**Kick-off: solar powered wheeled robot kit**

Schools and science-toy shops want a kit that shows children from eight years how sunlight becomes motion. We will make a small four-wheeled rover that the child builds, runs in the sun, takes apart and builds again.

**Use**
- Runs straight ahead on a smooth, level floor, in direct sun 45° or more above the horizon, from any side. No battery. Dry use only.
- At least 50 mm/s in full sun. Electrical rating 2 V, 0.1 W.
- Most of the drive from motor to wheels must be in plain view, and the child must be able to rebuild it.
- The child can reverse the rover.
- The child uses no tools, screws or glue.

**Limits**
- It stores built in a classroom tray 200 mm long, 100 mm wide and 150 mm high, with everything attached.
- At most 130 g.
- It survives a hand pressing down on the middle of the body with 15 N.
- It meets EN 71, including the drop test and the limits on heavy metals.
- It needs to fit no other construction system.

**Business**
- 200,000 kits a year.
- Ex-works cost at most 6 euros, boxed.

**Who makes it**
We are a toy moulder with our own toolroom, presses for the common plastics and rubbers, printing, assembly and packing. Our suppliers cover turned and stamped metal, wire goods, die castings, sintered parts, sheet work, plating, small motors, solar cells, electronics, textiles and cartons.

Please come back with a layout, the pieces and their processes, and an honest verdict on each line above.

---

## What a tenth of a watt has to do

At the 130 g limit the rover weighs 1.28 N. With a rolling coefficient of 0.05 and 38 mm tyres, a level floor asks 1.28 × 0.05 × 19 = 1.2 mN·m at the axle.

A small 2 V solar motor draws 52 mA, or 0.104 W, and gives 0.25 mN·m at 1,760 rpm. A speed of 50 mm/s is 25 rpm at the wheel, so the reduction may be 70:1 at most. I take 50:1, which gives 35 rpm and 70 mm/s. Before losses that is 12.5 mN·m, so the drive may waste a lot and still move.

## Taking the drive to the front in plain view

The motor and gearbox sit in a box over the rear axle, with the head on top. The front axle is driven, 96 mm ahead of the free rear one.

| Choice | Option | Result |
|---|---|---|
| Path to the wheels | Gearbox straight to the rear axle | About 7 mN·m at the axle, but the drive is hidden and nothing is left to rebuild |
| | Lengthwise shaft with face gears | Visible, but a child must set the depth of two right-angle meshes |
| | **Spur gears on cross shafts** | Visible; the frame's holes set their meshes |
| First reduction | Worm, passing about a third | 0.25 × 50 × 0.33 × 0.44 = 1.8 mN·m at the axle |
| | **Four spur stages, about 59%** | 0.25 × 50 × 0.59 × 0.44 = 3.25 mN·m |
| Shaft bearings | Bushes, 14 a kit | 2.8 million extra pieces a year |
| | **Journals in moulded holes** | No extra piece; 0.2 mm play |

The 59% for the gearbox and 44% for the dry frame train are estimates, still to be tested.

The open gears are module 1, with 12 and 20 teeth. Their centres are 16 mm apart, so 16 mm becomes the kit's hole pitch along the frame. The largest of these gears have a radius of 11 mm on shafts 19 mm up, which leaves 8 mm to the floor.

## Ninety-two to one inside the box

Three stages of 10:30 and one of 10:34 give 91.8:1 in module 0.5. The frame train speeds up by 1.83, which brings the total to 50:1.

The three middle gears are one compound gear in three colours, so one tool makes them all. They turn on two 2 mm steel pins. A carrier plate holds the motor and the pins' inner ends. The upper pin locates the carrier in a round hole, which sets the motor's mesh. The other pin and two pegs lie in slots, so unequal shrinkage doesn't stop assembly.

With the wheels held, the panel's 100 mA limits the motor to 0.58 mN·m. The output then sees 0.58 × 91.8 × 0.59 = 31 mN·m, or 3.7 N on the last wheel's teeth at 8.5 mm radius. Acetal 1.4 mm wide takes that at about 16 MPa, against a yield near 65 MPa.

The output shaft is a 3 mm steel hexagon. In ABS, its 26 mm between the gears would wind up about 6° at that torque; steel winds 0.06°.

## Pointing the roof at the sun

The panel is 40 × 45 mm and gives 2 V and 100 mA in full sun. Lying level with the sun at 45°, it gives about 100 × sin 45° = 71 mA, still above the motor's 52 mA. At the drawn 16° tilt, with the sun ahead, it gives only 100 × sin 29° = 48 mA, so the child must level the head or tip it to the sun. A panel of half the area would fall to 35 mA.

The panel forms the top of a head that tilts on a short neck. Detents would fix its angles and screws would need a tool, so friction holds it. Slit eyes in the neck grip trunnions 0.1 mm oversize. With diameters held to ±0.04 mm below and ±0.035 mm above, at least 0.02 and 0.03 mm of squeeze remain. The head asks about 0.19 N × 18 mm = 3.4 mN·m at the upper pivot; the loosest fit should hold 8, to be tested. With the neck forward, the lower pivot carries about 0.19 N × 30 mm = 5.7 mN·m on less squeeze; its grip is still to be worked out.

## Joints a child can undo

- Most fixed joints are push fits: short ribs 0.05 mm tight, with 0.06 mm of ease between them. Only the ribs need trimming in the tool.
- The body carries four studs that click down into forks in the side brackets, so it lifts out whole.
- Rails and brackets are lapped to half thickness, 2.7 mm, and pinned, so that they chain flush.
- Two arches and two cross rods carry no load on the rover; they are building material.

## Axles under a child's hand

A 15 N press at mid-body, plus the weight, puts at most (15 + 1.1) × 80/96 ÷ 2 = 6.7 N on a rear wheel. The wheel stands 12.7 mm outside the bearing. The 3 mm journal sees 6.7 × 12.7 / 2.65 = 32 MPa, and ABS yields near 43 MPa, at about 9 N a wheel. The sharp shoulder beside the journal carries the same moment, and a notch factor above 1.3 passes the yield there. Even the largest radius that the 0.5 mm step allows leaves a factor near 1.4, so the remedy is a steel axle.

A steel axle would be far stronger. It would also need its hexagon, collar and end flats machined or added. The cost aim speaks for one ABS moulding, as drawn, but the axle is then the weak link and the choice stays open.

## Materials and how they are formed

| Pieces | Material | Process and what it asks |
|---|---|---|
| Body sides, carrier, frame, arches, neck, head | ABS | Injection moulded; walls mostly 1.2 to 1.8 mm, 0.7° draft |
| Two covers, alike | Clear tinted ABS | Injection moulded in a polished tool |
| Shafts, axles | ABS | Injection moulded, parted through two hexagon corners |
| Pins, studs, pegs, cross rods | ABS | Injection moulded, parted along their length |
| Hubs, sleeves | ABS | Injection moulded, parted at their collars |
| Open gear wheels | ABS | Injection moulded, teeth wholly in the core |
| Open pinions, all gearbox gears | Acetal | Injection moulded; acetal slides well on ABS and steel |
| Wheels | ABS | Injection moulded; tyre lips alternate from side to side, so no slides |
| Tyres | Natural rubber | Pressed; stretched 3% on the seat |
| Output shaft | Mild steel S235 | Sawn from unleaded hexagon bar because of EN 71, tumbled, zinc plated |
| Terminal springs | Spring steel | Coiled, tinned for soldering |
| Motor, panel, gear pins, fork tags | – | Bought |

## Wires that come off by hand

Each panel lead is soldered to a coil spring at a rear corner of the head. The motor's leads end in fork tags that slide under the springs. Six turns of 0.5 mm wire give 1.13 N/mm; pressed 2.1 mm, they pinch with 2.4 N. Swapping the tags reverses the rover, and pulling one stops it, so there is no switch. Inside the body the leads take a turn round a cleat, which keeps a tug off the motor's terminals.

## Building it and taking it apart

1. Head: panel, springs and caps into the frame, then the shell, ears and eyes. The neck halves close over the head and the neck foot.
2. Body: pins, gears, output shaft and motor carrier go into the left side. The neck follows, then the right side, covers, pegs and studs.
3. Gears and sleeves slide on each driven shaft up to its collar.
4. Shafts go into one frame side, and the other side closes over them.
5. The body clicks down into the forks; wheels, arches and tags follow.

With the wheels and the body off, one frame side pulls away and every shaft comes out again.

## Check against the brief

| Target | Verdict |
|---|---|
| 50 mm/s in full sun | 70 mm/s calculated; drive losses to be tested |
| Sun from 45° | With the head level the current suffices, about 71 mA against 52 mA; running, and running straight, to be tested |
| 2 V, 0.1 W, no battery | Met: 2 V × 52 mA = 0.104 W, from the panel alone |
| Drive visible and rebuildable | Visible: met, about 57 of the 88 mm from motor to front axle lie ahead of the body. Six open cross shafts, two of them under the body; rebuilding to be tried with children |
| Reversible | Met: swap the tags |
| No tools, screws or glue | No screws or glue; push fits take an estimated 20 to 30 N, to be tried with children |
| Tray 200 × 100 × 150 mm | Met: 144 × 87 × 110 mm as set; about 129 mm high with the head tipped up, about 165 mm long and 120 mm high with the leads |
| 130 g | About 110 g estimated; to be weighed |
| 15 N on the body | Not shown: axles see 32 of 43 MPa before the notch at their shoulder; pinned laps, studs and forks to be tested |
| EN 71 | To be tested: the drop test threatens the axles; solder, plating, brass and pigments need heavy-metal reports |
| 200,000 kits a year | Not shown; cavities and press hours to be planned |
| 6 euros | Not costed; pieces, labour and carton to be summed. Served by plain moulded bearings, shared tools for gears and covers, slide-free wheels and ABS axles |

Weak spots, still open:
- A fall on one wheel, or a hard press at a corner, can bend an axle; the remedy to cost is steel.
- The long open train wastes more than half of what it receives. If less than 1.2 mN·m reaches the axle, the reduction must rise toward 70:1.
- The driven front wheels carry only about a third of the weight. At a friction coefficient of 0.5 that gives roughly 0.18 N of grip, against 0.06 N needed on the level, so slopes are not promised.
- The neck's grip may relax with heat and use; ageing trials must set the trunnions' oversize.

design.py (build123d, millimetres) builds the pieces and their assembly, and ends with product, the parts list, where each made piece names the folder of its shop programs. Its other words: bodies: what moves as one, the first standing still; joins: how the copies of a body hold; joints: a tree, each at 0 in the pose drawn; stops: copies that meet at the end of a range; couples: gears, screws, belts and cables; rolls: how it runs on the floor; cables: drawn only; order: each copy with the way it comes from, and how far; show: about six seconds of the product at work; along: threaded on before the wire is fixed; yearly: how many are made in a year; spec: the ratings, loads, sizes and flows of such a product; drives: what moves each axis; tolerances: datums, sizes and fits that matter, by piece. Part 1 of 2:

FILE: design.py
"""Solar robot kit, built as the four-wheeled rover. x runs across it, y from nose to tail, z up."""

from math import acos, atan2, copysign, cos, degrees, pi, radians, sin, sqrt, tan

from build123d import *


# The kit's system. Every moulding is drawn with its mould opening along z.
DRAFT = 0.7
SHUT_OFF = 4  # lean of the edges along which cavity and core slide shut on each other
HOLE = 3.2
MOUTH, MOUTH_DEPTH = 4.3, 0.6  # counterbore that leads a pin into each hole
SHOULDER = 4  # every pin, rod and shaft stops with this diameter on the counterbore's flat floor
TIGHT = 0.05  # smooth fits of the motor and its pinion
CRUSH, EASE = 0.05, 0.06  # push fits, 20 to 30 N: tight across short ribs, which are trimmed in the tool, and easy between them
RIB_W, RIB_L = 0.9, 1
BARB, BARB_L, BARB_RAMP, SLIT, PRONG_L = 0.25, 1, 0.15, 1, 6.4  # snap pins: 1.2% strain, 3 to 9 N to pull
PLAY = 0.2  # running fits
END_FLOAT = 0.2
LEAD_IN = 0.3
LAND = 2.8  # a long push fit is straight over this length and has draft beyond it
PIN = HOLE - EASE
JOURNAL = HOLE - PLAY
COLUMN, ROW = 16, 5
LAP = 2.7  # half the thickness of rails, brackets and arches
WALL = 1.3
CORNER_R = 0.6  # inside corners of the head's shell and of the carrier
SLIDE = 0.2  # each way, in the slots that take up the unlike shrinkage of two mouldings
VESTIGE = 0.5  # the most that a gate stands proud

# Frame
TYRE_D, TYRE_CORD = 38, 3.8
AXLE_Z = TYRE_D / 2
FRONT_Y, REAR_Y = -5 * COLUMN, COLUMN
HALF = 23.8  # half the body's width, and half the frame's inside
FRAME_X = HALF + LAP
RAIL_H, RAIL_END, BUTT = 12, 3.5, 0.05  # the laps butt, so that the frame's sag doesn't pinch the shafts
RAIL_LAP = 2 * RAIL_END + BUTT
RAIL_Z = AXLE_Z + ROW / 2
SLOT_L, SLOT_W, SLOT_PITCH, SLOT_AT = 7.2, 2.5, 3.6, 7.6
BRACKET_HALF, BRACKET_TOP, FORK_TOP = 19.6, 29.5, 38.2
STUD_Z, STUD_HEAD, STUD_HEAD_H = 35, 4.8, 1.6
FORK_LIP, FORK_LIP_L, FORK_PLAY = 0.1, 1.2, 0.04  # a stud clicks in and out of its fork with about 6 N
ARCH_PIN_HEAD, ARCH_PIN_HEAD_H = 4.6, 3.2
GRIP_L = 7
SEAT, STUD_SEAT = 5.3, 7.5  # depth of the body's sockets for pins and for studs
WHEEL_X = 39.2

# Shafts and frame gears
HEX, HEX_HALF, SHAFT_HALF = 4.4, 21, 29
SHANK_D, AXLE_GROOVE_X = 4.3, 12
AXLE_FLAT, AXLE_ROUND, AXLE_HALF = 0.4, 30, 35  # the journal runs on to the floor of the hub, and drives it by a flat
HUB_D, HUB_HEX, HUB_COLLAR_D, HUB_COLLAR = 5.8, 3.4, 6.6, 2.4
SLEEVE_D, SLEEVE_L, COLLAR_HEX, COLLAR_L = 7, 9, 7.4, 1.8
MODULE, SHIFT = 1, 0.1
WHEEL_TEETH, PINION_TEETH = 20, 12
WHEEL_R, WHEEL_FACE, WHEEL_SHROUD = 11, 3, 1.4
PINION_R, PINION_L, PINION_HUB, PINION_SHROUD = 7.1, 9, 2.5, 1.2
SHROUD_GAP = 2 * END_FLOAT + 0.3  # from a wheel's shroud to the teeth that drive it or follow it
PINION_FACE = PINION_L - PINION_HUB - PINION_SHROUD - WHEEL_SHROUD - SHROUD_GAP
MESH_A, MESH_B = -PINION_L / 2, PINION_L / 2  # the two planes in which the gears end
STOP_D, STOP_T = 6.2, 0.9  # each shaft's sleeves and gears are pushed home against a collar
SHAFT_STOP_X, AXLE_STOP_X = MESH_B + SLEEVE_L, MESH_A - PINION_L - SLEEVE_L

# Wheel
RIM_R, RIM_HALF = TYRE_D / 2 - TYRE_CORD, 2.8
TYRE_BITE = 0.45  # the seat stretches the tyre by 3%
LIP_R, LIP_T, LIP_SPAN = 16.4, 1, 45
DISH_H, DRUM_R = 4.1, 9.4
HUB_L = WHEEL_X - RIM_HALF - FRAME_X - END_FLOAT
OUTER_HOLES_R, INNER_HOLES_R, BOSS_R = 12, 6, 2.7

# Body
BODY_HALF, BODY_BOTTOM, BODY_TOP = 21.3, 29, 72
PLATE_T = 1.8
PLATE_IN = HALF - PLATE_T
DECK_Z, SHELF_T = 60.6, 1.6
SHELF_LEAN = PLATE_IN * tan(radians(DRAFT))
OUTPUT_Z, SOCKET_D, SOCKET_X, SOCKET_PLAY = 40, 6, 27.5, 0.25
ARCH_PIN = (-12, 67)
UPPER_HOLES = [(s * y, z) for s in (1, -1) for y, z in ((-ARCH_PIN[0], ARCH_PIN[1]), (15, 62.4))]
MIDDLE_Z = 49.6
TAB_X, TAB_W, TAB_H, TAB_Z = 21.2, 2.4, 5, (35.5, 66)
COVER_T, COVER_HOLE_X, COVER_BOSS = 1.6, 18, 2
POSTS = [(-13, 31.8), (13, 31.8), (-10.5, 57.6), (18.5, 57.6)]  # join the two sides
DATUM_POST = POSTS[1]  # its socket is round; the other three are slots that point at it
POST_D, PEG_D, PEG_L = 4.2, 2, 3
CLEAT, CLEAT_D, CLEAT_L, CLEAT_SLOT = (12, DECK_Z - SHELF_T / 2), 3.2, 4, 1  # the leads pass the deck with a turn round it
BACK_STOP_D, BACK_STOP_OFF = 3.2, (5, -1)  # post behind the motor
FRONT_NOTCH, MIDDLE_NOTCH = (-BODY_HALF - 1, -10.5), (-8.6, 8.6)
GEAR_ROOM = 1  # between the frame's gears and the notches in the floor

# Gearbox, 91.8 to 1; with the frame gears 50 to 1 at the wheels
FINE_MODULE, FINE_SHIFT = 0.5, 0.3
FINE_PINION, FINE_WHEEL, OUTPUT_TEETH, DRIVE_TEETH = 10, 30, 34, 22
FINE_FACE, LAYER, COMPOUND_L = 1.4, 1.8, 3.5
COMPOUND_FACE = LAYER - VESTIGE - 0.1  # leaves room for the gate on the back of the next gear
GATE_TRACK_R, GATE_TRACK_W = 3.9, 1.4  # the circle on which that gate runs, outside the thrust faces
GATE_WELL_D, GATE_WELL_H = 2.2, 0.4  # sinks the gate, so that it passes the next gear's teeth at either end of their float
STAGE = FINE_MODULE * (FINE_PINION + FINE_WHEEL) / 2
LAST_STAGE = FINE_MODULE * (FINE_PINION + OUTPUT_TEETH) / 2
UPPER_PIN_ANGLE, FRONT_PIN_ANGLE, MOTOR_ANGLE = 98, 205, -8
GEAR_PIN_D, GEAR_PIN_L, GEAR_PIN_X, GEAR_PIN_HOLE = 2, 10, 12.8, 1.98
CARRIER_X, CARRIER_T, CARRIER_FRONT = 12.5, 1.5, -19.4
GEARS_X = CARRIER_X + CARRIER_T + 0.1
STANDOFFS = [(-17, 54.5), (12.5, 40.3)]
STANDOFF_SLOT_W = PEG_D - 0.04  # a flat flank meets less of a rib than a round hole does, so it is tighter
MOTOR_D, MOTOR_FLATS, MOTOR_L, MOTOR_SHAFT_D = 15.5, 12, 18, 2
MOTOR_PINION_L = 3
MOTOR_SHAFT_L = CARRIER_T + MOTOR_PINION_L  # pressed on flush with the shaft's end, the pinion meets the red gear and clears the green
MOTOR_EDGE_R = 0.5
TERMINAL_Y, TERMINAL_Z, TERMINAL_L = 3.5, 4.2, 2.5
OUTPUT_HEX, OUTPUT_GRIP = 3, 4.5
OUTPUT_WHEEL_X, DRIVE_GEAR_X = 19.8, MESH_A - WHEEL_SHROUD - SHROUD_GAP
OUTPUT_HEX_L, OUTPUT_HEX_X = OUTPUT_WHEEL_X - DRIVE_GEAR_X + 2 * OUTPUT_GRIP, (OUTPUT_WHEEL_X + DRIVE_GEAR_X) / 2  # from web to web

# Arches: angles count from the middle of the arch
ARCH_R, ARCH_OUT, ARCH_ROOT, ARCH_TIP, ARCH_IN = 49.5, 53.2, 45.8, 43.6, 42.5
ARCH_END, ARCH_LAP, ARCH_MIDDLE = 47, 38.2, 118.6
ARCH_HOLES = (15.4, 34.3, 42.6)
ROD_D, ROD_GROOVE_PITCH = 4.5, 7.8

# Neck
NECK_BASE, NECK_TOP = (-1, 68), (-2, 83)
TRUNNION, TRUNNION_X = 3, 6
FOOT_TRUNNION = 4.2
SPRUNG, EYE_SLIT = 0.1, 1.5  # the neck's slit eyes spring on oversize trunnions, and keep the head where it is set
FOOT_BAND, HEAD_BAND = 0.04, 0.035  # each way, on the diameters of the lower and the upper eyes and trunnions
NECK_BACK = (3.8, 8)  # rearmost point of the link
FOOT_LUG, HEAD_LUG = 1.4, 2.8  # half widths
LOWER_EYE_R, LOWER_EYE_X, UPPER_EYE_R, UPPER_EYE_X, LINK_X = 3.2, 8.3, 2.5, 6.6, 4.2
FOOT_R, FOOT_STEM = 7.5, 5
SADDLE_X, SADDLE_T = 5.5, 2.4  # rib beside the foot's lug, on which the eyes bear when the head is pushed sideways

# Head, drawn level about its pivot
HEAD_TILT = 16
HEAD_HALF, HEAD_TOP, HEAD_SEAM, BROW_Y = 22.8, 16, 14.6, -43
SHELL_HALF, SHELL_WALL, SHELL_FRONT, SHELL_REAR = 21.4, 1.2, -40.2, 11
FACE_Y, FACE_T, VISOR_Z = -28.2, 1.6, 12.5
PANEL_W, PANEL_L, PANEL_T, PANEL_RIM = 40, 45, 1, 2
PANEL_Y = SHELL_FRONT + PANEL_L / 2
EYE_X, EYE_Z, EYE_D, EYE_L, EYE_BOSS_D, EYE_BOSS_H = 9.9, 6.2, 12.2, 3.6, 10.4, 1.8
BEZEL_D, BEZEL_T, BEZEL_SPIGOT, LENS_D, LENS_EDGE, LENS_SEAT = 11.6, 2, 10, 8.8, 1.2, 0.5
EAR_Y, EAR_Z, EAR_D, EAR_T = -12.3, 6.7, 13.3, 3.3
BARREL_Y, BARREL_D, CAP_T, CAP_TIP_D = 9, 8.2, 3.6, 2.9
BARREL_START, SPRING_START, SPRING_END = 8, 13.6, 19.8
TAG_T, TAG_L, TAG_CRIMP_R, LEAD_D = 0.3, 13, 0.85, 0.6
TAGS = [(1, 44, -1), (-1, 66, 1)]  # side, angle on the pin, and whether it lies against the outer (1) or the inner (-1) barrel
SPRING_D, SPRING_WIRE, SPRING_FREE = 5, 0.5, 8
SPRING_L = SPRING_END - SPRING_START - TAG_T
LEDGE_L, LEDGE_SPAN = 1.6, 90  # two ledges carry each spring in line with the cap's pin
CHEEK_RIM_W, CHEEK_RIM_H = 0.9, 0.3

UP = (Align.CENTER, Align.CENTER, Align.MIN)
DOWN = (Align.CENTER, Align.CENTER, Align.MAX)


def polar(radius, angle, centre=(0, 0)):
    return centre[0] + radius * cos(radians(angle)), centre[1] + radius * sin(radians(angle))


UPPER_PIN = polar(LAST_STAGE, UPPER_PIN_ANGLE, (0, OUTPUT_Z))
FRONT_PIN = polar(STAGE, FRONT_PIN_ANGLE, UPPER_PIN)
MOTOR_AT = polar(STAGE, MOTOR_ANGLE, UPPER_PIN)
BACK_STOP = (MOTOR_AT[0] + BACK_STOP_OFF[0], MOTOR_AT[1] + BACK_STOP_OFF[1])
ARCH_CENTRE = polar(-ARCH_R, ARCH_MIDDLE - ARCH_HOLES[1], ARCH_PIN)
NECK_LINK = (NECK_TOP[0] - NECK_BASE[0], NECK_TOP[1] - NECK_BASE[1])


def level(z):
    return Plane.XY.offset(z)


def extrude_drafted(amount, angle=DRAFT, both=False, mode=Mode.ADD):
    """Extrudes the last sketch along z, its walls leaning in by the draft angle (out, if that is negative)."""
    drafted = []
    for prism in extrude(amount=amount, mode=Mode.PRIVATE).solids():
        ends = prism.faces().filter_by(Plane.XY).sort_by(Axis.Z)
        start = Plane((0, 0, ends[0 if amount > 0 else -1].center().Z), z_dir=(0, 0, amount))
        drafted.append(prism.draft(prism.faces() - ends, start, angle))
        if both:
            drafted.append(drafted[-1].mirror(start))
    add(drafted, mode=mode)


def hexagon(across_flats, rotation=0):
    with BuildSketch(mode=Mode.PRIVATE) as section:
        RegularPolygon(across_flats / sqrt(3), 6, rotation=rotation)
    return section.sketch


def ribbed(hole, count=3):
    """The section of a pin that is pushed into this hole."""
    with BuildSketch(mode=Mode.PRIVATE) as section:
        Circle((hole - EASE) / 2)
        with PolarLocations(hole / 2, count, 90):
            Rectangle(RIB_W, RIB_W)
        Circle((hole + CRUSH) / 2, mode=Mode.INTERSECT)
    return section.sketch


def ribbed_hexagon(across_flats):
    """The section of a hole that is pushed on this hexagon, with a rib on every other flat."""
    with BuildSketch(mode=Mode.PRIVATE) as section:
        add(hexagon(across_flats + EASE))
        with PolarLocations((across_flats - CRUSH + RIB_W) / 2, 3, 30):
            Rectangle(RIB_W, RIB_W, mode=Mode.SUBTRACT)
    return section.sketch


def ribbed_peg(hole, length, count=3, ribs=(0,), rib_length=RIB_L):
    """Stands down from z = 0, with a lead-in at its tip; ribs: how far down each ring of ribs begins."""
    r = (hole + CRUSH) / 2
    with BuildPart(mode=Mode.PRIVATE) as peg:
        Cylinder((hole - EASE) / 2, length, align=DOWN)
        with BuildSketch(*[level(-start) for start in ribs]):
            add(ribbed(hole, count))
        extrude(amount=-rib_length)
        revolve(turned((r - LEAD_IN - 0.1, -length), (r + 0.1, -length), (r + 0.1, LEAD_IN + 0.2 - length)), Axis.Z, mode=Mode.SUBTRACT)
    return peg.part


def facing(at, datum):
    """A place whose x points away from the datum."""
    return Pos(*at) * Rot(0, 0, degrees(atan2(at[1] - datum[1], at[0] - datum[0])))


def located(places, datum, width, slide=SLIDE):
    """Round at the datum, and at the other places slots that point at it: pegs that they grip by their flanks all go in."""
    with BuildSketch(mode=Mode.PRIVATE) as pattern:
        for at in places:
            with Locations(facing(at, datum)):
                if slide and at != datum:
                    SlotCenterToCenter(2 * slide, width)
                else:
                    Circle(width / 2)
    return pattern.sketch


def kit_peg(length, ribs):
    """Stands along +x from the face at x = 0: a shoulder in the counterbore, then a push fit in the kit's hole."""
    with BuildPart(mode=Mode.PRIVATE) as peg:
        with BuildSketch(Plane.YZ):
            Circle(SHOULDER / 2)
        extrude(amount=MOUTH_DEPTH)
        add(ribbed_peg(HOLE, length, 2, ribs), rotation=(90, -90, 0))
    return peg.part


def sector(inner, outer, start, end, outer_inset=0):
    """A piece of a ring; outer_inset narrows it by so many degrees a side at the outer radius."""
    middle = (start + end) / 2
    with BuildSketch(mode=Mode.PRIVATE) as ring:
        with BuildLine():
            a = ThreePointArc(polar(inner, start), polar(inner, middle), polar(inner, end))
            b = ThreePointArc(polar(outer, start + outer_inset), polar(outer, middle), polar(outer, end - outer_inset))
            Line(a @ 0, b @ 0)
            Line(a @ 1, b @ 1)
        make_face()
    return ring.sketch


def gear_outline(module, teeth, shift):
    """Involute teeth of 20 degrees with 0.2 modules of backlash a pair, the first on +x."""
    pitch, pressure, addendum = module * teeth / 2, radians(20), 1 if module == FINE_MODULE else 0.9
    base, tip, root = pitch * cos(pressure), pitch + module * (addendum + shift), pitch - module * (1.25 - shift)
    foot = max(base, root)

    def half_angle(radius):
        roll = acos(min(base / radius, 1))
        return degrees((pi / 2 + 2 * shift * tan(pressure) - 0.1) / teeth + tan(pressure) - pressure - tan(roll) + roll)

    with BuildLine(mode=Mode.PRIVATE) as tooth:
        for side in (-1, 1):
            ThreePointArc(*(polar(r, side * half_angle(r)) for r in (foot, (foot + tip) / 2, tip)))
            if foot > root:
                Line(*(polar(r, side * half_angle(foot)) for r in (root, foot)))
        Line(polar(tip, -half_angle(tip)), polar(tip, half_angle(tip)))
        Line(polar(root, half_angle(foot)), polar(root, 360 / teeth - half_angle(foot)))
    with BuildSketch(mode=Mode.PRIVATE) as outline:
        make_face([edge.rotate(Axis.Z, 360 * k / teeth) for k in range(teeth) for edge in tooth.edges()])
    return outline.sketch


def turned(*points):
    """A half section of (radius, z) points, to be revolved about z."""
    with BuildSketch(Plane.XZ, mode=Mode.PRIVATE) as section:
        Polygon(*points, align=None)
    return section.sketch


def pin_hole(bottom, top, mouths=(1, -1), land=0):
    """The kit's hole from bottom to top, with a counterbore at the top (1) and the bottom (-1). A deep one has draft below a land."""
    r, m, lean = HOLE / 2, MOUTH / 2, 0.05 if land else 0
    low = [(m + lean, bottom), (m, bottom + MOUTH_DEPTH), (r + lean, bottom + MOUTH_DEPTH)] if -1 in mouths else [(r + lean, bottom)]
    if land:
        low.append((r, top - MOUTH_DEPTH - land))
    high = [(r, top - MOUTH_DEPTH), (m, top - MOUTH_DEPTH), (m, top)] if 1 in mouths else [(r, top)]
    with BuildPart(mode=Mode.PRIVATE) as hole:
        revolve(turned((0, bottom), *low, *high, (0, top)), Axis.Z)
    return hole.part


def break_edges(builder, end, size=LEAD_IN):
    """Rounds the outline of the highest (-1) or lowest (0) faces."""
    fillet([e for f in builder.faces().filter_by(Plane.XY).group_by(Axis.Z)[end] for e in f.outer_wire().edges()], size)


# ---------------------------------------------------------------- frame

def make_rail():
    """Lapped on opposite faces at its two ends, so that rails chain flush."""
    length = 2 * (COLUMN + RAIL_END) - RAIL_LAP
    with BuildPart() as rail:
        for side in (1, -1):
            with BuildSketch():
                with Locations((side * RAIL_LAP / 2, 0)):
                    RectangleRounded(length, RAIL_H, 0.5)
            extrude_drafted(side * LAP)
        break_edges(rail, -1)
        break_edges(rail, 0)
        with BuildSketch():
            with Locations((-SLOT_AT, 0)), GridLocations(0, SLOT_PITCH, 1, 3):
                Rectangle(SLOT_L, SLOT_W)
        extrude_drafted(LAP, -DRAFT, both=True, mode=Mode.SUBTRACT)
        with BuildSketch(level(-LAP)):  # cored from the back
            with Locations((7.3, 0)):
                RectangleRounded(7.2, RAIL_H - 2 * WALL, 0.8)
        extrude_drafted(2 * LAP - 1.5, mode=Mode.SUBTRACT)
        for x, bottom, top, mouths in ((-COLUMN, -LAP, 0, (-1,)), (0, -LAP, LAP, (1, -1)), (COLUMN, 0, LAP, (1,))):
            with Locations((x, 0)), GridLocations(0, ROW, 1, 2):
                add(pin_hole(bottom, top, mouths), mode=Mode.SUBTRACT)
    return rail.part


def fork_relief():
    """Splits the back of the bracket under each fork, so that its prongs spring"""
    pocket = 30.4
    with BuildPart(mode=Mode.PRIVATE) as relief:
        with BuildSketch(level(-LAP)):
            with Locations((COLUMN, pocket), (-COLUMN, pocket)):
                RectangleRounded(4.6, 3, 0.7)
                Rectangle(1.4, STUD_Z - 1 - pocket, align=(Align.CENTER, Align.MIN))
        extrude_drafted(2 * LAP - STUD_HEAD_H - FORK_PLAY)
    return relief.part


def make_bracket():
    """The body's studs click into its two forks from above; its lower corners are halved for the rails and the rear hubs."""
    bottom, top, inside = RAIL_Z - RAIL_H / 2, RAIL_Z + RAIL_H / 2 + BUTT, COLUMN - RAIL_END - BUTT
    fork = [(BRACKET_HALF, FORK_TOP), (inside, FORK_TOP), (inside, BRACKET_TOP)]
    back = [(BRACKET_HALF, bottom), *fork]
    front = [(7, bottom), (7, RAIL_Z + 0.4), (inside, RAIL_Z + 0.4), (inside, top), (BRACKET_HALF, top), *fork]
    rise = FORK_TOP - STUD_Z
    with BuildPart() as bracket:
        for side, half in ((-1, back), (1, front)):
            with BuildSketch() as outline:
                Polygon(*half, *[(-x, y) for x, y in half[::-1]], align=None)
                fillet(outline.vertices().group_by(Axis.Y)[-1], 1)
            extrude_drafted(side * LAP)
        with BuildSketch(level(-LAP)):  # cored from the back
            with Locations((0, 22.3)), GridLocations(8.6, 0, 2, 1):
                RectangleRounded(2.8, 11, 0.7)
            with Locations((0, 25.8)), GridLocations(17, 0, 2, 1):
                RectangleRounded(6.4, 4, 0.7)
            with Locations((0, 27.2)):
                Rectangle(8, 1.2)
        extrude_drafted(2 * LAP - 1.5, mode=Mode.SUBTRACT)
        add(fork_relief(), mode=Mode.SUBTRACT)
        with Locations((0, AXLE_Z), (0, AXLE_Z + ROW)):
            add(pin_hole(-LAP, LAP), mode=Mode.SUBTRACT)
        with Locations(*[(s * x, y) for s in (1, -1) for x, y in ((COLUMN, AXLE_Z), (COLUMN, AXLE_Z + ROW), (COLUMN - ROW - 0.5, AXLE_Z))]):
            add(pin_hole(-LAP, 0, (-1,)), mode=Mode.SUBTRACT)
        for start, end, lip in ((-LAP, FORK_LIP_L - LAP, FORK_LIP), (FORK_LIP_L - LAP, LAP, -FORK_PLAY / 2)):  # forks, with lips at the back
            throat = [(SHOULDER / 2 - lip, 0), (SHOULDER / 2 - lip, 0.9), (SHOULDER / 2 + 0.1, 2.2), (SHOULDER / 2 + LEAD_IN, rise)]
            with BuildSketch(level(start)):
                with Locations((COLUMN, STUD_Z), (-COLUMN, STUD_Z)):
                    Circle((SHOULDER + FORK_PLAY) / 2)
                    Polygon(*throat, *[(-x, y) for x, y in throat[::-1]], align=None)
            extrude(amount=end - start, mode=Mode.SUBTRACT)
        with BuildSketch(level(LAP)):  # grooves for the studs' heads
            with Locations((COLUMN, FORK_TOP), (-COLUMN, FORK_TOP)):
                SlotCenterToCenter(2 * rise, STUD_HEAD + PLAY, rotation=90)
        extrude(amount=-STUD_HEAD_H - FORK_PLAY, mode=Mode.SUBTRACT)
    return bracket.part


def snap_shank(grip):
    """Stands along +x from the face at x = 0: a shoulder in the counterbore, and two barbs, narrower than the hole, that begin this far in.
    They are ramped both ways, since the kit is built anew. The piece slits it."""
    r, tip, barb_r = PIN / 2, grip + BARB_L, PIN / 2 - 0.4
    with BuildPart(mode=Mode.PRIVATE) as shank:
        with BuildSketch():
            Polygon((0, 0), (0, SHOULDER / 2), (MOUTH_DEPTH, SHOULDER / 2), (MOUTH_DEPTH, r), (grip + BARB_RAMP, r), (tip, r - LEAD_IN), (tip, 0), align=None)
        revolve(axis=Axis.X)
        for side in (1, -1):
            axis = side * (HOLE / 2 + BARB - barb_r)
            with BuildSketch():
                with Locations((grip, axis)):
                    barb = (0, 0), (0, barb_r - BARB - EASE), (BARB_RAMP, barb_r), (BARB_L, barb_r - BARB - LEAD_IN - EASE), (BARB_L, 0)
                    Polygon(*[(x, side * y) for x, y in barb], align=None)
            revolve(axis=Axis((0, axis, 0), (1, 0, 0)))
    return shank.part


def pin_head(diameter, length, rounding):
    """Lies along x, behind x = 0."""
    with BuildPart(mode=Mode.PRIVATE) as head:
        with BuildSketch(Plane.YZ):
            Circle(diameter / 2)
        extrude(amount=-length)
        fillet(head.faces().sort_by(Axis.X)[0].edges(), rounding)
    return head.part


def make_pin():
    """Joins two laps, a push fit in both; its grip stands inside the frame."""
    with BuildPart() as pin:
        add(pin_head(SHOULDER, GRIP_L, 0.8))
        add(kit_peg(2 * LAP - 0.2, ribs=(MOUTH_DEPTH, LAP + MOUTH_DEPTH)))
    return pin.part


def make_stud():
    """Snaps into the body's side at x = 0. Its neck lies in a fork, and its head keeps the fork against the body."""
    neck = 2 * LAP - STUD_HEAD_H
    with BuildPart() as stud:
        with Locations((-neck, 0)):
            add(pin_head(STUD_HEAD, STUD_HEAD_H, 0.4))
        with BuildSketch(Plane.YZ):
            Circle(SHOULDER / 2)
        extrude(amount=-neck)
        add(snap_shank(STUD_SEAT))
        with BuildSketch():
            with Locations((STUD_SEAT + BARB_RAMP, 0)):
                SlotOverall(2 * PRONG_L, SLIT)
        extrude(amount=HOLE, both=True, mode=Mode.SUBTRACT)
    return stud.part


def make_arch_pin():
    """Holds an arch to the body, and up: its ribs grip both. The head is slotted."""
    with BuildPart() as pin:
        add(pin_head(ARCH_PIN_HEAD, ARCH_PIN_HEAD_H, 0.5))
        add(kit_peg(2 * LAP + SEAT, ribs=(MOUTH_DEPTH, 2 * LAP + MOUTH_DEPTH + RIB_L)))
        with Locations((-ARCH_PIN_HEAD_H, 0)):
            Box(4, 1.1, 2 * ARCH_PIN_HEAD, mode=Mode.SUBTRACT)
    return pin.part


def make_split_peg():
    """Lies along x: a snap shank for the cover, a barrel with a collar, and a split, barbed tip."""
    r, grip = PIN / 2, COVER_T + COVER_BOSS
    with BuildPart() as peg:
        with BuildSketch():
            Polygon((0, 0), (0, 2.2), (8, 2.2), (8, 1.8), (9, 1.8), (9, 2.2), (10.2, 2.2), (10.2, 1.9),
                    (15, 1.9), (15.5, r), (19.5, r), (20, HOLE / 2 + BARB), (22, 1.3), (22, 0), align=None)
        revolve(axis=Axis.X)
        add(snap_shank(grip), rotation=(0, 0, 180))
        with BuildSketch():
            with Locations((22, 0), (-grip, 0)):  # the shank's prongs begin well inside the barrel
                SlotOverall(18, SLIT)
        extrude_drafted(3, -DRAFT, both=True, mode=Mode.SUBTRACT)
        for side in (1, -1):  # flutes in the barrel
            with BuildSketch(level(side * 0.6)):
                with Locations((4.2, 0)):
                    SlotOverall(6, 1.6)
            extrude(amount=side * 2, mode=Mode.SUBTRACT)
    return peg.part


def shaft_blank(end, stop):
    """A hexagon shaft along x, parted through two corners: a thrust shoulder and a journal at each end, and a collar that begins at stop."""
    thrust, r = HALF + MOUTH_DEPTH - END_FLOAT, JOURNAL / 2
    with BuildPart(mode=Mode.PRIVATE) as shaft:
        with BuildSketch(Plane.YZ):
            add(hexagon(HEX))
        extrude(amount=HEX_HALF, both=True)
        with BuildSketch():
            Polygon((HEX_HALF, 0), (HEX_HALF, SHANK_D / 2), (HALF - 0.8, SHANK_D / 2), (HALF - 0.5, SHOULDER / 2), (thrust, SHOULDER / 2),
                    (thrust, r), (end - LEAD_IN, r), (end, r - LEAD_IN), (end, 0), align=None)
            mirror(about=Plane.YZ)
        revolve(axis=Axis.X)
        with BuildSketch(Plane.YZ.offset(stop)):
            Circle(STOP_D / 2)
        extrude(amount=copysign(STOP_T, stop))
    return shaft.part


def make_gear_shaft():
    with BuildPart() as shaft:
        add(shaft_blank(SHAFT_HALF, SHAFT_STOP_X))
    return shaft.part


def make_axle():
    with BuildPart() as axle:
        add(shaft_blank(AXLE_HALF, AXLE_STOP_X))
        with BuildSketch():  # two fine grooves round the hexagon
            with Locations((0, 2.75)), GridLocations(2 * AXLE_GROOVE_X, 0, 2, 1):
                RegularPolygon(0.7, 4)
        revolve(axis=Axis.X, mode=Mode.SUBTRACT)
        with BuildSketch(Plane.XZ):  # flats, which run out on a slope
            flat = JOURNAL / 2 - AXLE_FLAT
            Polygon((AXLE_ROUND - 2, flat + 1), (AXLE_ROUND, flat), (AXLE_HALF - 0.5, flat), (AXLE_HALF, flat - 0.2), (AXLE_HALF, flat + 1), align=None)
            mirror(about=Plane.YZ)
        extrude(amount=JOURNAL, both=True, mode=Mode.SUBTRACT)
    return axle.part


def flatted(play):
    """The section of an axle's end, with this play all round."""
    with BuildSketch(mode=Mode.PRIVATE) as section:
        Circle((JOURNAL + play) / 2)
        with Locations((0, (JOURNAL + play) / 2 - AXLE_FLAT)):
            Rectangle(JOURNAL, 1, align=(Align.CENTER, Align.MIN), mode=Mode.SUBTRACT)
    return section.sketch


def make_hub():
    """Sleeve between frame and wheel; z = 0 at the wheel's back. Pushed home on the axle's end, it stands clear of the frame."""
    collar, back = HUB_COLLAR - HUB_L, WHEEL_X - RIM_HALF
    step, floor = AXLE_ROUND + LEAD_IN - back, AXLE_HALF - back
    with BuildPart() as hub:
        revolve(turned((0, -HUB_L), (2.6, -HUB_L), (HUB_COLLAR_D / 2, collar), (HUB_COLLAR_D / 2 - 0.05, collar + 1),
                       (HUB_D / 2, collar + 1), (HUB_D / 2 - 0.1, 0), (0, 0)), Axis.Z)
        extrude(hexagon(HUB_HEX, 30), LAND)
        with BuildSketch(level(LAND)):
            add(hexagon(HUB_HEX, 30))
        extrude_drafted(RIM_HALF + DISH_H - LAND)
        chamfer(hub.faces().sort_by(Axis.Z)[-1].edges(), LEAD_IN)
        with BuildSketch(level(step)):
            add(flatted(EASE))
        extrude(amount=floor - RIB_L - LEAD_IN - step, mode=Mode.SUBTRACT)
        with BuildSketch(level(floor)):
            add(flatted(EASE))
            with PolarLocations(JOURNAL / 2, 3, 90):
                Rectangle(JOURNAL / 2, RIB_W, mode=Mode.SUBTRACT)
            add(flatted(-CRUSH))
        extrude(amount=-RIB_L - LEAD_IN, mode=Mode.SUBTRACT)
        with Locations((0, 0, -HUB_L)):
            Cone((JOURNAL + EASE) / 2 + 0.04, (JOURNAL + EASE) / 2, HUB_L + step, align=UP, mode=Mode.SUBTRACT)
            Cone(1.8, 1.3, 0.5, align=UP, mode=Mode.SUBTRACT)
        with Locations((0, 0, RIM_HALF + DISH_H)):
            Cylinder(0.6, 3, align=DOWN, mode=Mode.SUBTRACT)
    return hub.part


def hexagon_bore(across_flats, bottom, top, ribs, blind=False):
    """A push-fit hexagon hole with a lead-in at each open end; its ribs begin at this height."""
    r = across_flats / sqrt(3)
    with BuildPart(mode=Mode.PRIVATE) as bore:
        for start, end, section in ((bottom, ribs, hexagon(across_flats + EASE)), (ribs, ribs + RIB_L, ribbed_hexagon(across_flats)),
                                    (ribs + RIB_L, top, hexagon(across_flats + EASE))):
            if end > start:
                with BuildSketch(level(start)):
                    add(section)
                extrude(amount=end - start)
        for end, way in [(bottom, 1)] if blind else [(bottom, 1), (top, -1)]:
            revolve(turned((0, end), (r + 0.1, end), (r - 0.5, end + way * 0.5), (0, end + way * 0.5)), Axis.Z)
    return bore.part


def make_sleeve():
    with BuildPart() as sleeve:
        with BuildSketch(level(SLEEVE_L - COLLAR_L)):
            Circle(SLEEVE_D / 2 + 0.1)
        extrude_drafted(COLLAR_L - SLEEVE_L)
        with BuildSketch(level(SLEEVE_L - COLLAR_L)):
            add(hexagon(COLLAR_HEX))
        extrude(amount=COLLAR_L)
        chamfer(sleeve.faces().sort_by(Axis.Z)[-1].edges(), LEAD_IN)
        add(hexagon_bore(HEX, 0, SLEEVE_L, SLEEVE_L - COLLAR_L - RIB_L), mode=Mode.SUBTRACT)
    return sleeve.part


def make_gear_wheel():
    """Teeth behind a shroud, whose face (z = 0) has a ring groove and four curved pockets."""
    back = -WHEEL_SHROUD - WHEEL_FACE
    with BuildPart() as wheel:
        Cylinder(WHEEL_R, WHEEL_SHROUD, align=DOWN)
        break_edges(wheel, -1, 0.4)
        with BuildSketch(level(-WHEEL_SHROUD)):
            add(gear_outline(MODULE, WHEEL_TEETH, -SHIFT))
        extrude(amount=-WHEEL_FACE)
        with BuildSketch(level(back)):  # cored behind
            Circle(7.2)
            Circle(3.7, mode=Mode.SUBTRACT)
        extrude(amount=WHEEL_FACE - 0.4, mode=Mode.SUBTRACT)
        with BuildSketch():
            Circle(8.2)
            Circle(7.2, mode=Mode.SUBTRACT)
            with PolarLocations(0, 4):
                add(sector(4.7, 5.8, -30, 30))
        extrude(amount=-0.6, mode=Mode.SUBTRACT)
        add(hexagon_bore(HEX, back, 0, -WHEEL_SHROUD / 2 - RIB_L), mode=Mode.SUBTRACT)
    return wheel.part


def make_pinion():
    """From the back: hub with two fins, shroud, teeth and a nose that ends at z = 0."""
    shroud = PINION_HUB - PINION_L
    with BuildPart() as pinion:
        with BuildSketch(level(shroud)):
            Circle(SLEEVE_D / 2 + 0.1)
            Rectangle(1.2, 12)
        extrude(amount=-PINION_HUB)
        with Locations((0, 0, shroud)):
            Cylinder(PINION_R, PINION_SHROUD, align=UP)
        with BuildSketch(level(shroud + PINION_SHROUD)):
            add(gear_outline(MODULE, PINION_TEETH, SHIFT))
        extrude(amount=PINION_FACE)
        Cylinder(SLEEVE_D / 2 + 0.2, -shroud, align=DOWN)
        add(hexagon_bore(HEX, -PINION_L, 0, shroud), mode=Mode.SUBTRACT)
    return pinion.part


def lip_sector(side):
    """The share of the rim that one lip on the front (1) or the back (-1) takes. Its ends lean, and it narrows toward that lip"""
    with BuildPart(mode=Mode.PRIVATE) as share:
        with BuildSketch():
            add(sector(RIM_R - 1, LIP_R + 4, -LIP_SPAN / 2, LIP_SPAN / 2))
        prism = extrude(amount=DISH_H, both=True)
        draft(prism.faces() - prism.faces().filter_by(Plane.XY), Plane.XY, side * SHUT_OFF)
    return share.part


def make_wheel():
    """A dished disc. The lips that hold the tyre alternate from side to side, so the mould needs no slides."""
    groove, rim_in, under, web = RIM_HALF - LIP_T, RIM_R - WALL, DISH_H - 1.5, 0.6
    with BuildPart() as wheel:
        revolve(turned((0, DISH_H), (10.4, DISH_H), (13.8, RIM_HALF), (RIM_R - 0.4, RIM_HALF), (RIM_R - 0.4, -RIM_HALF),
                       (rim_in, -RIM_HALF), (rim_in - 0.1, RIM_HALF - WALL),
                       (10.4, under), (DRUM_R, under), (DRUM_R - 0.1, -RIM_HALF), (0, -RIM_HALF)), Axis.Z)
        for side, start in ((1, 0), (-1, LIP_SPAN)):
            section = [(RIM_R - 0.6, RIM_HALF), (LIP_R, RIM_HALF), (LIP_R, groove), (RIM_R + TYRE_BITE, groove),
                       (RIM_R + TYRE_BITE - 0.07, -groove), (RIM_R - 0.3, -RIM_HALF), (RIM_R - 0.6, -RIM_HALF)]
            seat = revolve(turned(*[(r, side * z) for r, z in section]).rotate(Axis.Z, -LIP_SPAN), Axis.Z, 2 * LIP_SPAN, mode=Mode.PRIVATE)
            lip = seat & lip_sector(side)
            with PolarLocations(0, 4, start):
                add(lip)
        with PolarLocations(OUTER_HOLES_R, 4, 45):
            add(revolve(turned((0, -RIM_HALF), (BOSS_R - 0.1, -RIM_HALF), (BOSS_R, under + 0.1),
                               (BOSS_R - 0.05, DISH_H - 0.2), (0, DISH_H - 0.2)), Axis.Z, mode=Mode.PRIVATE))
        with BuildSketch(level(RIM_HALF - 0.1)):  # wedges behind the notches
            with PolarLocations(0, 4):
                Polygon((9, -3.4), (14.2, -1.6), (14.2, 1.6), (9, 3.4), align=None)
        extrude(amount=-2)
        with BuildSketch(level(DISH_H)):  # notches
            with PolarLocations(0, 2):
                Polygon((10.8, -2), (14.1, -1), (14.1, 1), (10.8, 2), align=None)
            with PolarLocations(0, 2, 90):
                Polygon((11.6, -1.4), (14.2, -0.3), (14.2, 0.3), (11.6, 1.4), align=None)
        extrude(amount=-2, mode=Mode.SUBTRACT)
        for start, end in ((DISH_H, web), (-RIM_HALF, -web)):  # pockets between the spokes
            with BuildSketch(level(start)):
                with PolarLocations(0, 3, 45):
                    add(sector(3.2, 8.2, -30, 30))
            extrude_drafted(end - start, mode=Mode.SUBTRACT)
        with PolarLocations(OUTER_HOLES_R, 4, 45):
            add(pin_hole(-RIM_HALF, DISH_H, land=1.5), mode=Mode.SUBTRACT)
        with PolarLocations(INNER_HOLES_R, 3, 225):
            add(pin_hole(-RIM_HALF, DISH_H, land=1.5), mode=Mode.SUBTRACT)
        add(hexagon_bore(HUB_HEX, -RIM_HALF, DISH_H, LAND / 2 - RIM_HALF), rotation=(0, 0, 30), mode=Mode.SUBTRACT)
    return wheel.part


def make_tyre():
    """A rubber ring."""
    with BuildPart() as tyre:
        Torus((TYRE_D - TYRE_CORD) / 2, TYRE_CORD / 2)
    return tyre.part


def make_arch():
    """A ring segment, lapped on opposite faces at its ends: pockets in front, teeth behind a shroud."""
    near, far, last = ARCH_HOLES
    with BuildPart() as arch:
        with BuildSketch():
            add(sector(ARCH_IN, ARCH_OUT, -ARCH_END, ARCH_LAP))
        extrude_drafted(LAP)
        chamfer(arch.faces().sort_by(Axis.Z)[-1].edges(), LEAD_IN)
        with BuildSketch():
            add(sector(ARCH_ROOT, ARCH_OUT, -ARCH_LAP, ARCH_END))
        extrude_drafted(-LAP)
        with BuildSketch():
            with PolarLocations(0, 6, -22.5, 54):
                Polygon((ARCH_TIP, -0.9), (ARCH_ROOT + 0.4, -2.1), (ARCH_ROOT + 0.4, 2.1), (ARCH_TIP, 0.9), align=None)
        extrude(amount=-LAP)
        with BuildSketch(level(LAP)):
            for start, end in ((3.4, near - 3.4), (near + 3.4, far - 3.4)):
                add(sector(47.2, ARCH_OUT - WALL, start, end))
                add(sector(47.2, ARCH_OUT - WALL, -end, -start))
        extrude_drafted(1.4 - 2 * LAP, mode=Mode.SUBTRACT)
        with Locations(*[polar(ARCH_R, a) for a in (-far, -near, 0, near, far)]):
            add(pin_hole(-LAP, LAP), mode=Mode.SUBTRACT)
        with Locations(polar(ARCH_R, -last)):
            add(pin_hole(0, LAP, (1,)), mode=Mode.SUBTRACT)
        with Locations(polar(ARCH_R, last)):
            add(pin_hole(-LAP, 0, (-1,)), mode=Mode.SUBTRACT)
    return arch.part


def make_cross_rod():
    with BuildPart() as rod:
        with BuildSketch():
            Rectangle(2 * HALF, ROD_D / 2, align=(Align.CENTER, Align.MIN))
            with Locations((0, ROD_D / 2)), GridLocations(ROD_GROOVE_PITCH, 0, 6, 1):
                Rectangle(1, 0.8, mode=Mode.SUBTRACT)
        revolve(axis=Axis.X)
        with PolarLocations(HALF, 2):
            add(kit_peg(2 * LAP, ribs=(MOUTH_DEPTH, LAP)))
    return rod.part


# ---------------------------------------------------------------- body

def body_side(slide=0):
    """What both sides share: x along the rover, y up, z from the split to the outer face. Posts that hold slots are longer by their slide."""
    sockets = (UPPER_HOLES, HALF - SEAT), ([(COLUMN, STUD_Z), (-COLUMN, STUD_Z)], HALF - STUD_SEAT)
    with BuildPart(mode=Mode.PRIVATE) as side:
        with BuildSketch(level(PLATE_IN)) as outline:
            with BuildLine():
                Polyline((3, 72.7), (7, 72.7), (8.5, BODY_TOP), (BODY_HALF, BODY_TOP), (BODY_HALF, BODY_BOTTOM), (-BODY_HALF, BODY_BOTTOM),
                         (-BODY_HALF, BODY_TOP), (-13.5, BODY_TOP), (-12, 75), (-7.5, 75), (-6, 72))
                ThreePointArc((-6, 72), (-1.7, 70), (3, 72.7))
            make_face()
        extrude(amount=PLATE_T)
        break_edges(side, -1)
        with BuildSketch(level(PLATE_IN)):  # rim along the top
            add(outline.sketch_local)
            offset(outline.sketch_local, -WALL, kind=Kind.INTERSECTION, mode=Mode.SUBTRACT)
            with Locations((0, 68)):
                Rectangle(2 * BODY_HALF - 2 * WALL - 0.4, 10, align=(Align.CENTER, Align.MIN), mode=Mode.INTERSECT)
        extrude(amount=-1.2)
        with BuildSketch(level(PLATE_IN)):  # deck, floor and the posts between the sides
            with Locations((0, DECK_Z - SHELF_T / 2), (0, BODY_BOTTOM + SHELF_T / 2)):
                Rectangle(2 * BODY_HALF, SHELF_T)
        extrude_drafted(-PLATE_IN)
        with BuildSketch(level(PLATE_IN)):
            add(located(POSTS, DATUM_POST, POST_D, slide))
        extrude_drafted(-PLATE_IN)
        with BuildSketch(Plane.YZ):  # cove between deck and wall
            with Locations((DECK_Z - 0.3, PLATE_IN)):
                Rectangle(2.3, 2, align=(Align.MIN, Align.MAX))
            with Locations((DECK_Z + 2, PLATE_IN - 2.05)):
                Circle(2.05, mode=Mode.SUBTRACT)
        extrude(amount=13, both=True)
        for places, end in sockets:  # for pins and for studs
            with BuildSketch(level(PLATE_IN)):
                with Locations(*places):
                    Circle(3)
            extrude_drafted(end - PLATE_IN)
        with BuildSketch(level(TAB_X)):  # tabs for the covers
            with Locations(*[(s * (BODY_HALF + COVER_T - 2.5), z) for s in (1, -1) for z in TAB_Z]):
                Rectangle(5, TAB_H)
        extrude(amount=TAB_W / 2, both=True)
        for places, end in sockets:
            with Locations(*places):
                add(pin_hole(end, HALF, (1,), LAND), mode=Mode.SUBTRACT)
        with Locations((COLUMN / 2, MIDDLE_Z), (-COLUMN / 2, MIDDLE_Z)):
            add(pin_hole(PLATE_IN, HALF, (1,)), mode=Mode.SUBTRACT)
        with Locations((0, OUTPUT_Z, PLATE_IN)):
            Cylinder((SOCKET_D + SOCKET_PLAY) / 2, PLATE_T, align=UP, mode=Mode.SUBTRACT)
        with Locations((NECK_BASE[0], DECK_Z, 0)):  # half of the neck seat
            Box(FOOT_STEM, 6, FOOT_STEM, mode=Mode.SUBTRACT)
    return side.part


def floor_notch(y0, y1, depth):
    """Room in the floor for a gear, open toward the split."""
    with BuildPart(mode=Mode.PRIVATE) as notch:
        with BuildSketch():
            with Locations(((y0 + y1) / 2, BODY_BOTTOM)):
                Rectangle(y1 - y0, 4)
        extrude_drafted(depth, both=True)
    return notch.part


def make_left_side():
    """Carries the gearbox."""
    shoulder = CARRIER_X + CARRIER_T
    with BuildPart() as side:
        add(body_side())
        add(floor_notch(*FRONT_NOTCH, MESH_B + GEAR_ROOM), mode=Mode.SUBTRACT)
        with Locations(*[facing(at, DATUM_POST) for at in POSTS]):  # their ribs stand across the slots
            add(ribbed_peg(PEG_D, PEG_L, 2, rib_length=2 * RIB_L))
        with Locations(CLEAT):  # the leads are laid round its end, and the right side's deck shuts them in
            Cone(CLEAT_D / 2, CLEAT_D / 2 + SHELF_LEAN, PLATE_IN, align=UP)
        with BuildSketch():
            with Locations(CLEAT), GridLocations(CLEAT_D + CLEAT_SLOT + 0.2, 0, 2, 1):
                Rectangle(CLEAT_SLOT + 0.1, 2 * CLEAT_D)
        extrude_drafted(CLEAT_L, mode=Mode.SUBTRACT)
        with Locations(*[Pos(0, 0, shoulder) * facing(at, UPPER_PIN) for at in STANDOFFS]):
            Cone(1.7, 1.8, PLATE_IN - shoulder, align=UP)
            add(ribbed_peg(PEG_D, CARRIER_T, 2))
        for at, start in ((UPPER_PIN, GEARS_X + 2 * LAYER + COMPOUND_L + 0.1), (FRONT_PIN, GEARS_X + LAYER + COMPOUND_L + 0.1)):
            with Locations((*at, start)):
                Cylinder(2, PLATE_IN - start, align=UP)
                Cylinder(GEAR_PIN_HOLE / 2, GEAR_PIN_X + GEAR_PIN_L - start, align=UP, mode=Mode.SUBTRACT)
    return side.part


def make_right_side():
    with BuildPart() as side:
        add(mirror(body_side(SLIDE), Plane.XY, mode=Mode.PRIVATE))
        add(floor_notch(*FRONT_NOTCH, WHEEL_SHROUD + WHEEL_FACE - MESH_B + GEAR_ROOM), mode=Mode.SUBTRACT)
        add(floor_notch(*MIDDLE_NOTCH, WHEEL_FACE - DRIVE_GEAR_X + GEAR_ROOM), mode=Mode.SUBTRACT)
        extrude(located(POSTS, DATUM_POST, PEG_D), -PEG_L - 0.5, mode=Mode.SUBTRACT)
        with BuildSketch(level(-PLATE_IN)):  # keeps the motor in its cradle, and the carrier on its pegs
            with Locations(BACK_STOP):
                Circle(BACK_STOP_D / 2)
        extrude_drafted(PLATE_IN + CARRIER_X - MOTOR_L - END_FLOAT)
    return side.part


def make_cover():
    """Front and rear are alike; z = 0 lies on the edges of the sides."""
    half = [(3, BODY_BOTTOM + 2.5), (4.8, BODY_BOTTOM), (HALF, BODY_BOTTOM), (HALF, BODY_TOP), (14, BODY_TOP), (9.7, DECK_Z)]
    holes = [(s * COVER_HOLE_X, z) for s in (1, -1) for z in (MIDDLE_Z, MIDDLE_Z - ROW)]
    with BuildPart() as cover:
        with BuildSketch() as outline:
            Polygon(*half, *[(-x, y) for x, y in half[::-1]], align=None)
            fillet(outline.vertices(), 0.7)
        extrude(amount=COVER_T)
        break_edges(cover, -1, 0.4)
        with BuildSketch():
            with Locations(*holes):
                Circle(2.8)
            with Locations((0, 48)):
                Circle(4.2)
        extrude(amount=-COVER_BOSS)
        with Locations(*holes):
            add(pin_hole(-COVER_BOSS, COVER_T, (1,)), mode=Mode.SUBTRACT)
        with BuildSketch():  # central opening, and the ribbed windows for the tabs
            with Locations((0, 48)):
                Circle(2.8)
            with Locations(*[(s * TAB_X, z) for s in (1, -1) for z in TAB_Z]):
                Rectangle(TAB_W + EASE, TAB_H + EASE)
                with GridLocations(TAB_W - CRUSH + RIB_W, 0, 2, 1):
                    Rectangle(RIB_W, RIB_W, mode=Mode.SUBTRACT)
        extrude(amount=COVER_BOSS, both=True, mode=Mode.SUBTRACT)
        with BuildSketch(level(COVER_T)):  # nail grips beside the windows
            with Locations(*[(s * (TAB_X - TAB_W / 2 - 1.7), z) for s in (1, -1) for z in TAB_Z]):
                Rectangle(1.4, TAB_H + 1)
        extrude(amount=-0.4, mode=Mode.SUBTRACT)
        with BuildSketch(level(COVER_T)):  # a bead on three sides of each window and its grip
            for z in TAB_Z:
                with Locations((HALF - 0.5, z)):
                    Rectangle(7, TAB_H + 3, align=(Align.MAX, Align.CENTER))
                    Rectangle(6.1, TAB_H + 1.2, align=(Align.MAX, Align.CENTER), mode=Mode.SUBTRACT)
            mirror(about=Plane.YZ)
        extrude(amount=0.4)
    return cover.part


def motor_can(grow=0):
    with BuildSketch(mode=Mode.PRIVATE) as can:
        Circle(MOTOR_D / 2 + grow)
        Rectangle(2 * MOTOR_D, MOTOR_FLATS + 2 * grow, mode=Mode.INTERSECT)
    return can.sketch


def make_carrier():
    """Holds the motor and the inner ends of the gear pins. The upper pin locates it, which sets the motor's mesh; the front pin
    and the two pegs lie in slots. z = 0 is the motor's face"""
    cradle = 6
    with BuildPart() as carrier:
        with BuildSketch() as outline:
            Polygon((CARRIER_FRONT, 43), (1, 43), (6.2, 37.8), (15, 37.8), (18.2, 43), (18.2, 53.5), (14.5, 57.5), (-2, 57.5),
                    (-5, 54.6), (-12.5, 54.6), (-14, 57), (CARRIER_FRONT, 57), align=None)
            fillet(outline.vertices(), 1.5)
        extrude_drafted(CARRIER_T)
        with BuildSketch() as wall:
            with Locations(MOTOR_AT):
                add(motor_can(WALL))
            fillet(wall.vertices(), WALL)
        extrude_drafted(-cradle, 2 * DRAFT)
        with BuildSketch():
            with Locations(MOTOR_AT):
                add(motor_can(-TIGHT / 2))
        extrude(amount=-LAND, mode=Mode.SUBTRACT)
        with BuildSketch(level(-LAND)):
            with Locations(MOTOR_AT):
                add(motor_can(-TIGHT / 2))
        extrude_drafted(LAND - cradle, -2 * DRAFT, mode=Mode.SUBTRACT)
        chamfer(carrier.faces().sort_by(Axis.Z)[0].inner_wires()[0].edges(), 0.2)
        seat, back = carrier.faces().filter_by(Plane.XY).group_by(Axis.Z)[1].sort_by(SortBy.AREA)
        fillet(back.inner_wires()[0].edges(), CORNER_R)
        fillet(seat.edges(), MOTOR_EDGE_R - 0.1)
        with BuildSketch():
            with Locations(MOTOR_AT):
                Circle(3.4)
            add(located(STANDOFFS, UPPER_PIN, STANDOFF_SLOT_W))
        extrude(amount=CARRIER_T, mode=Mode.SUBTRACT)
        with BuildSketch(level(CARRIER_T)):  # a groove in which the first gear's gate runs clear
            with Locations(UPPER_PIN):
                Circle(GATE_TRACK_R + GATE_TRACK_W / 2)
                Circle(GATE_TRACK_R - GATE_TRACK_W / 2, mode=Mode.SUBTRACT)
        extrude(amount=-VESTIGE, mode=Mode.SUBTRACT)
        with BuildSketch(level(CARRIER_T)):  # keeps the middle gear in its layer; open toward the first gear's teeth
            with Locations(FRONT_PIN):
                add(sector(GEAR_PIN_D / 2, 2, FRONT_PIN_ANGLE - 120, FRONT_PIN_ANGLE + 120))
        extrude(amount=LAYER)
        with Locations(UPPER_PIN, FRONT_PIN):  # blind, so that the pins can't walk out
            Cylinder(1.9, 1, align=DOWN)
        extrude(located((UPPER_PIN, FRONT_PIN), UPPER_PIN, GEAR_PIN_D + 0.02), CARRIER_T + LAYER, mode=Mode.SUBTRACT)
    return carrier.part


def make_motor():
    with BuildPart() as motor:
        extrude(motor_can(), -MOTOR_L)
        break_edges(motor, -1, MOTOR_EDGE_R)
        Cylinder(2.5, 1.2, align=UP)
        with Locations((TERMINAL_Y, TERMINAL_Z, -MOTOR_L), (-TERMINAL_Y, TERMINAL_Z, -MOTOR_L)):
            Box(1.5, 0.4, TERMINAL_L, align=DOWN)
        Cylinder(MOTOR_SHAFT_D / 2 + 0.02, 2 * (MOTOR_L - 2), mode=Mode.SUBTRACT)
    return motor.part


def make_motor_shaft():
    with BuildPart() as shaft:
        with Locations((0, 0, MOTOR_SHAFT_L)):
            Cylinder(MOTOR_SHAFT_D / 2, MOTOR_SHAFT_L + MOTOR_L - 2.05, align=DOWN)
        chamfer(shaft.edges().sort_by(Axis.Z)[-1], 0.2)
    return shaft.part

def make_motor_pinion():
    with BuildPart() as pinion:
        extrude(gear_outline(FINE_MODULE, FINE_PINION, FINE_SHIFT), MOTOR_PINION_L)
        Cylinder((MOTOR_SHAFT_D - TIGHT) / 2, MOTOR_PINION_L, align=UP, mode=Mode.SUBTRACT)
        Cone(1.15, 0.9, 0.25, align=UP, mode=Mode.SUBTRACT)
    return pinion.part


def make_compound_gear():
    with BuildPart() as gear:
        extrude(gear_outline(FINE_MODULE, FINE_WHEEL, -FINE_SHIFT), COMPOUND_FACE)
        extrude(gear_outline(FINE_MODULE, FINE_PINION, FINE_SHIFT), COMPOUND_L)
        Cylinder((GEAR_PIN_D + 0.15) / 2, COMPOUND_L, align=UP, mode=Mode.SUBTRACT)
        Cone(1.4, 1, 0.4, align=UP, mode=Mode.SUBTRACT)
        with Locations((GATE_TRACK_R, 0)):
            Cone(GATE_WELL_D / 2, (GATE_WELL_D - GATE_WELL_H) / 2, GATE_WELL_H, align=UP, mode=Mode.SUBTRACT)
    return gear.part


def socket(length):
    """The hub of an output gear, from the gear through the side plate: shoulder, journal and socket."""
    shoulder, r = length - (SOCKET_X - PLATE_IN) - END_FLOAT, SOCKET_D / 2
    return turned((0, 0), (r + 0.6 + shoulder / 70, 0), (r + 0.6, shoulder), (r, shoulder), (r, shoulder + 2.5),
                  (r - 0.05, length - LEAD_IN), (r - 0.35, length), (0, length))


def socket_bore(length):
    """Grips the output shaft, stops it on a web, and opens into a round socket."""
    with BuildPart(mode=Mode.PRIVATE) as bore:
        add(hexagon_bore(OUTPUT_HEX, 0, OUTPUT_GRIP, OUTPUT_GRIP - RIB_L, blind=True))
        Cylinder(1, length, align=UP)
        with Locations((0, 0, OUTPUT_GRIP + 1)):
            Cone(1.85, 2.05, length - OUTPUT_GRIP - 1, align=UP)
    return bore.part


def make_output_wheel():
    length = SOCKET_X - OUTPUT_WHEEL_X
    with BuildPart() as wheel:
        extrude(gear_outline(FINE_MODULE, OUTPUT_TEETH, -FINE_SHIFT), FINE_FACE)
        revolve(socket(length), Axis.Z)
        add(socket_bore(length), mode=Mode.SUBTRACT)
    return wheel.part


def make_drive_gear():
    """Reaches through the floor to the frame's gears"""
    length = SOCKET_X + DRIVE_GEAR_X
    with BuildPart() as gear:
        extrude(gear_outline(MODULE, DRIVE_TEETH, SHIFT), WHEEL_FACE)
        with BuildSketch():
            Circle(8.3)
            Circle(4, mode=Mode.SUBTRACT)
        extrude(amount=1.4, mode=Mode.SUBTRACT)
        revolve(socket(length), Axis.Z)
        add(socket_bore(length), mode=Mode.SUBTRACT)
    return gear.part


def make_output_shaft():
    with BuildPart() as shaft:
        extrude(hexagon(OUTPUT_HEX), OUTPUT_HEX_L / 2, both=True)
    return shaft.part


def make_gear_pin():
    with BuildPart() as pin:
        Cylinder(GEAR_PIN_D / 2, GEAR_PIN_L, align=UP)
        chamfer(pin.edges().filter_by(GeomType.CIRCLE), 0.2)
    return pin.part


# ---------------------------------------------------------------- neck

def trunnions(eye, half):
    """Solid, along x, for two slit eyes of this bore."""
    with BuildPart(mode=Mode.PRIVATE) as pair:
        Cylinder((eye + SPRUNG) / 2, 2 * half, rotation=(0, 90, 0))
        chamfer(pair.edges().filter_by(GeomType.CIRCLE), LEAD_IN)
    return pair.part


def make_neck_foot():
    """Its square stem is trapped in the deck between two flanges; the origin is the neck's lower pivot."""
    top, under = DECK_Z - SHELF_LEAN - NECK_BASE[1] + 0.06, DECK_Z - SHELF_T + SHELF_LEAN - NECK_BASE[1] - 0.06
    lug_r, saddle = LOWER_EYE_R - 0.3, -LOWER_EYE_R - 0.1
    with BuildPart() as foot:
        with BuildSketch():
            Polygon((0, top - 0.05), (FOOT_R, top + 0.1), (FOOT_R, top + 1), (FOOT_R - 0.6, top + 1.4), (0, top + 1.8), align=None)
            Polygon((0, under + 0.05), (4.2, under - 0.05), (4.2, under - 1.1), (0, under - 1.2), align=None)
        revolve(axis=Axis.Y)
        with Locations((0, (top + under) / 2, 0)):
            Box(FOOT_STEM - 0.04, top - under + 0.4, FOOT_STEM - 0.04)
        with BuildSketch(Plane.YZ):
            Circle(lug_r)
            Rectangle(-top - 1, 2 * lug_r, align=(Align.MAX, Align.CENTER))
        extrude(amount=FOOT_LUG, both=True)
        with BuildSketch():
            Polygon((SADDLE_X, saddle), (-SADDLE_X, saddle), (-SADDLE_X - 1, top + 1), (SADDLE_X + 1, top + 1), align=None)
        extrude(amount=SADDLE_T / 2, both=True)
        add(trunnions(FOOT_TRUNNION, LOWER_EYE_X - LEAD_IN))
    return foot.part


def neck_half():
    """From the split (z = 0) outward; the origin is the lower pivot."""
    outline = [(-2.6, 0), (2.6, 0), (3.6, 3), NECK_BACK, (1.3, 12), (1.1, NECK_LINK[1]), (-3.1, NECK_LINK[1]), (-3.2, 11.5), (-4.1, 7)]
    with BuildPart(mode=Mode.PRIVATE) as half:
        with BuildSketch(level(HEAD_LUG)):
            Polygon(*outline, align=None)
        extrude(amount=LINK_X - HEAD_LUG)
        break_edges(half, -1, 0.4)
        with BuildSketch():
            Polygon(*outline, align=None)
            with Locations(NECK_LINK):
                Circle(UPPER_EYE_R + 0.2, mode=Mode.SUBTRACT)
        extrude(amount=HEAD_LUG)
        Cylinder(LOWER_EYE_R + 0.2, FOOT_LUG, align=UP, mode=Mode.SUBTRACT)
        with Locations((0, 0, FOOT_LUG)):
            Cylinder(LOWER_EYE_R, HEAD_LUG - FOOT_LUG, align=UP)
        for at, radius, bore, end in (((0, 0), LOWER_EYE_R, FOOT_TRUNNION, LOWER_EYE_X), (NECK_LINK, UPPER_EYE_R, TRUNNION, UPPER_EYE_X)):
            with Locations((*at, HEAD_LUG)):
                Cone(radius, radius - 0.1, end - HEAD_LUG, align=UP)
                Cylinder(bore / 2, 2 * LOWER_EYE_X, mode=Mode.SUBTRACT)
            with Locations((*at, end)):
                Cone(bore / 2, bore / 2 + LEAD_IN, LEAD_IN, align=DOWN, mode=Mode.SUBTRACT)
        with BuildSketch():  # slits, on the side away from the link
            with Locations((0, -LOWER_EYE_R), (NECK_LINK[0], NECK_LINK[1] + LOWER_EYE_R)):
                Rectangle(EYE_SLIT, 2 * LOWER_EYE_R)
        extrude(amount=LOWER_EYE_X, mode=Mode.SUBTRACT)
        with BuildSketch(level(LINK_X)):  # sunk panel
            Polygon((-1.4, 4.2), (2.3, 4.2), (2.5, 7.7), (0.7, 10.6), (-2.1, 10.6), (-2.7, 7), align=None)
        extrude(amount=-1.3, mode=Mode.SUBTRACT)
    return half.part


def make_left_neck():
    with BuildPart() as neck:
        add(neck_half())
        with Locations((-0.2, NECK_LINK[1] / 2)):
            add(ribbed_peg(PEG_D, 2.4))
    return neck.part


def make_right_neck():
    with BuildPart() as neck:
        add(mirror(neck_half(), Plane.XY, mode=Mode.PRIVATE))
        with Locations((-0.2, NECK_LINK[1] / 2)):
            Cylinder(PEG_D / 2, LINK_X, align=DOWN, mode=Mode.SUBTRACT)
    return neck.part


# ---------------------------------------------------------------- head

def trunnion_window(side):
    """The opening in the head's floor through which the core forms the top of a trunnion"""
    with BuildPart(mode=Mode.PRIVATE) as window:
        with BuildSketch():
            with Locations((side * (HEAD_LUG + TRUNNION_X + 0.2) / 2, 0)):
                Rectangle(TRUNNION_X + 0.2 - HEAD_LUG, TRUNNION + 0.3)
        extrude_drafted(6, -SHUT_OFF)
    return window.part


def barrel_notch(side):
    """Room for a terminal at a rear corner of the shell."""
    r = BARREL_D / 2 + 0.2
    with BuildPart(mode=Mode.PRIVATE) as notch:
        with BuildSketch(level(HEAD_SEAM - r)):
            with Locations((side * (BARREL_START - 0.2 + HALF / 2), BARREL_Y)):
                Rectangle(HALF, 2 * r)
        extrude_drafted(r + 1, -SHUT_OFF)
    return notch.part
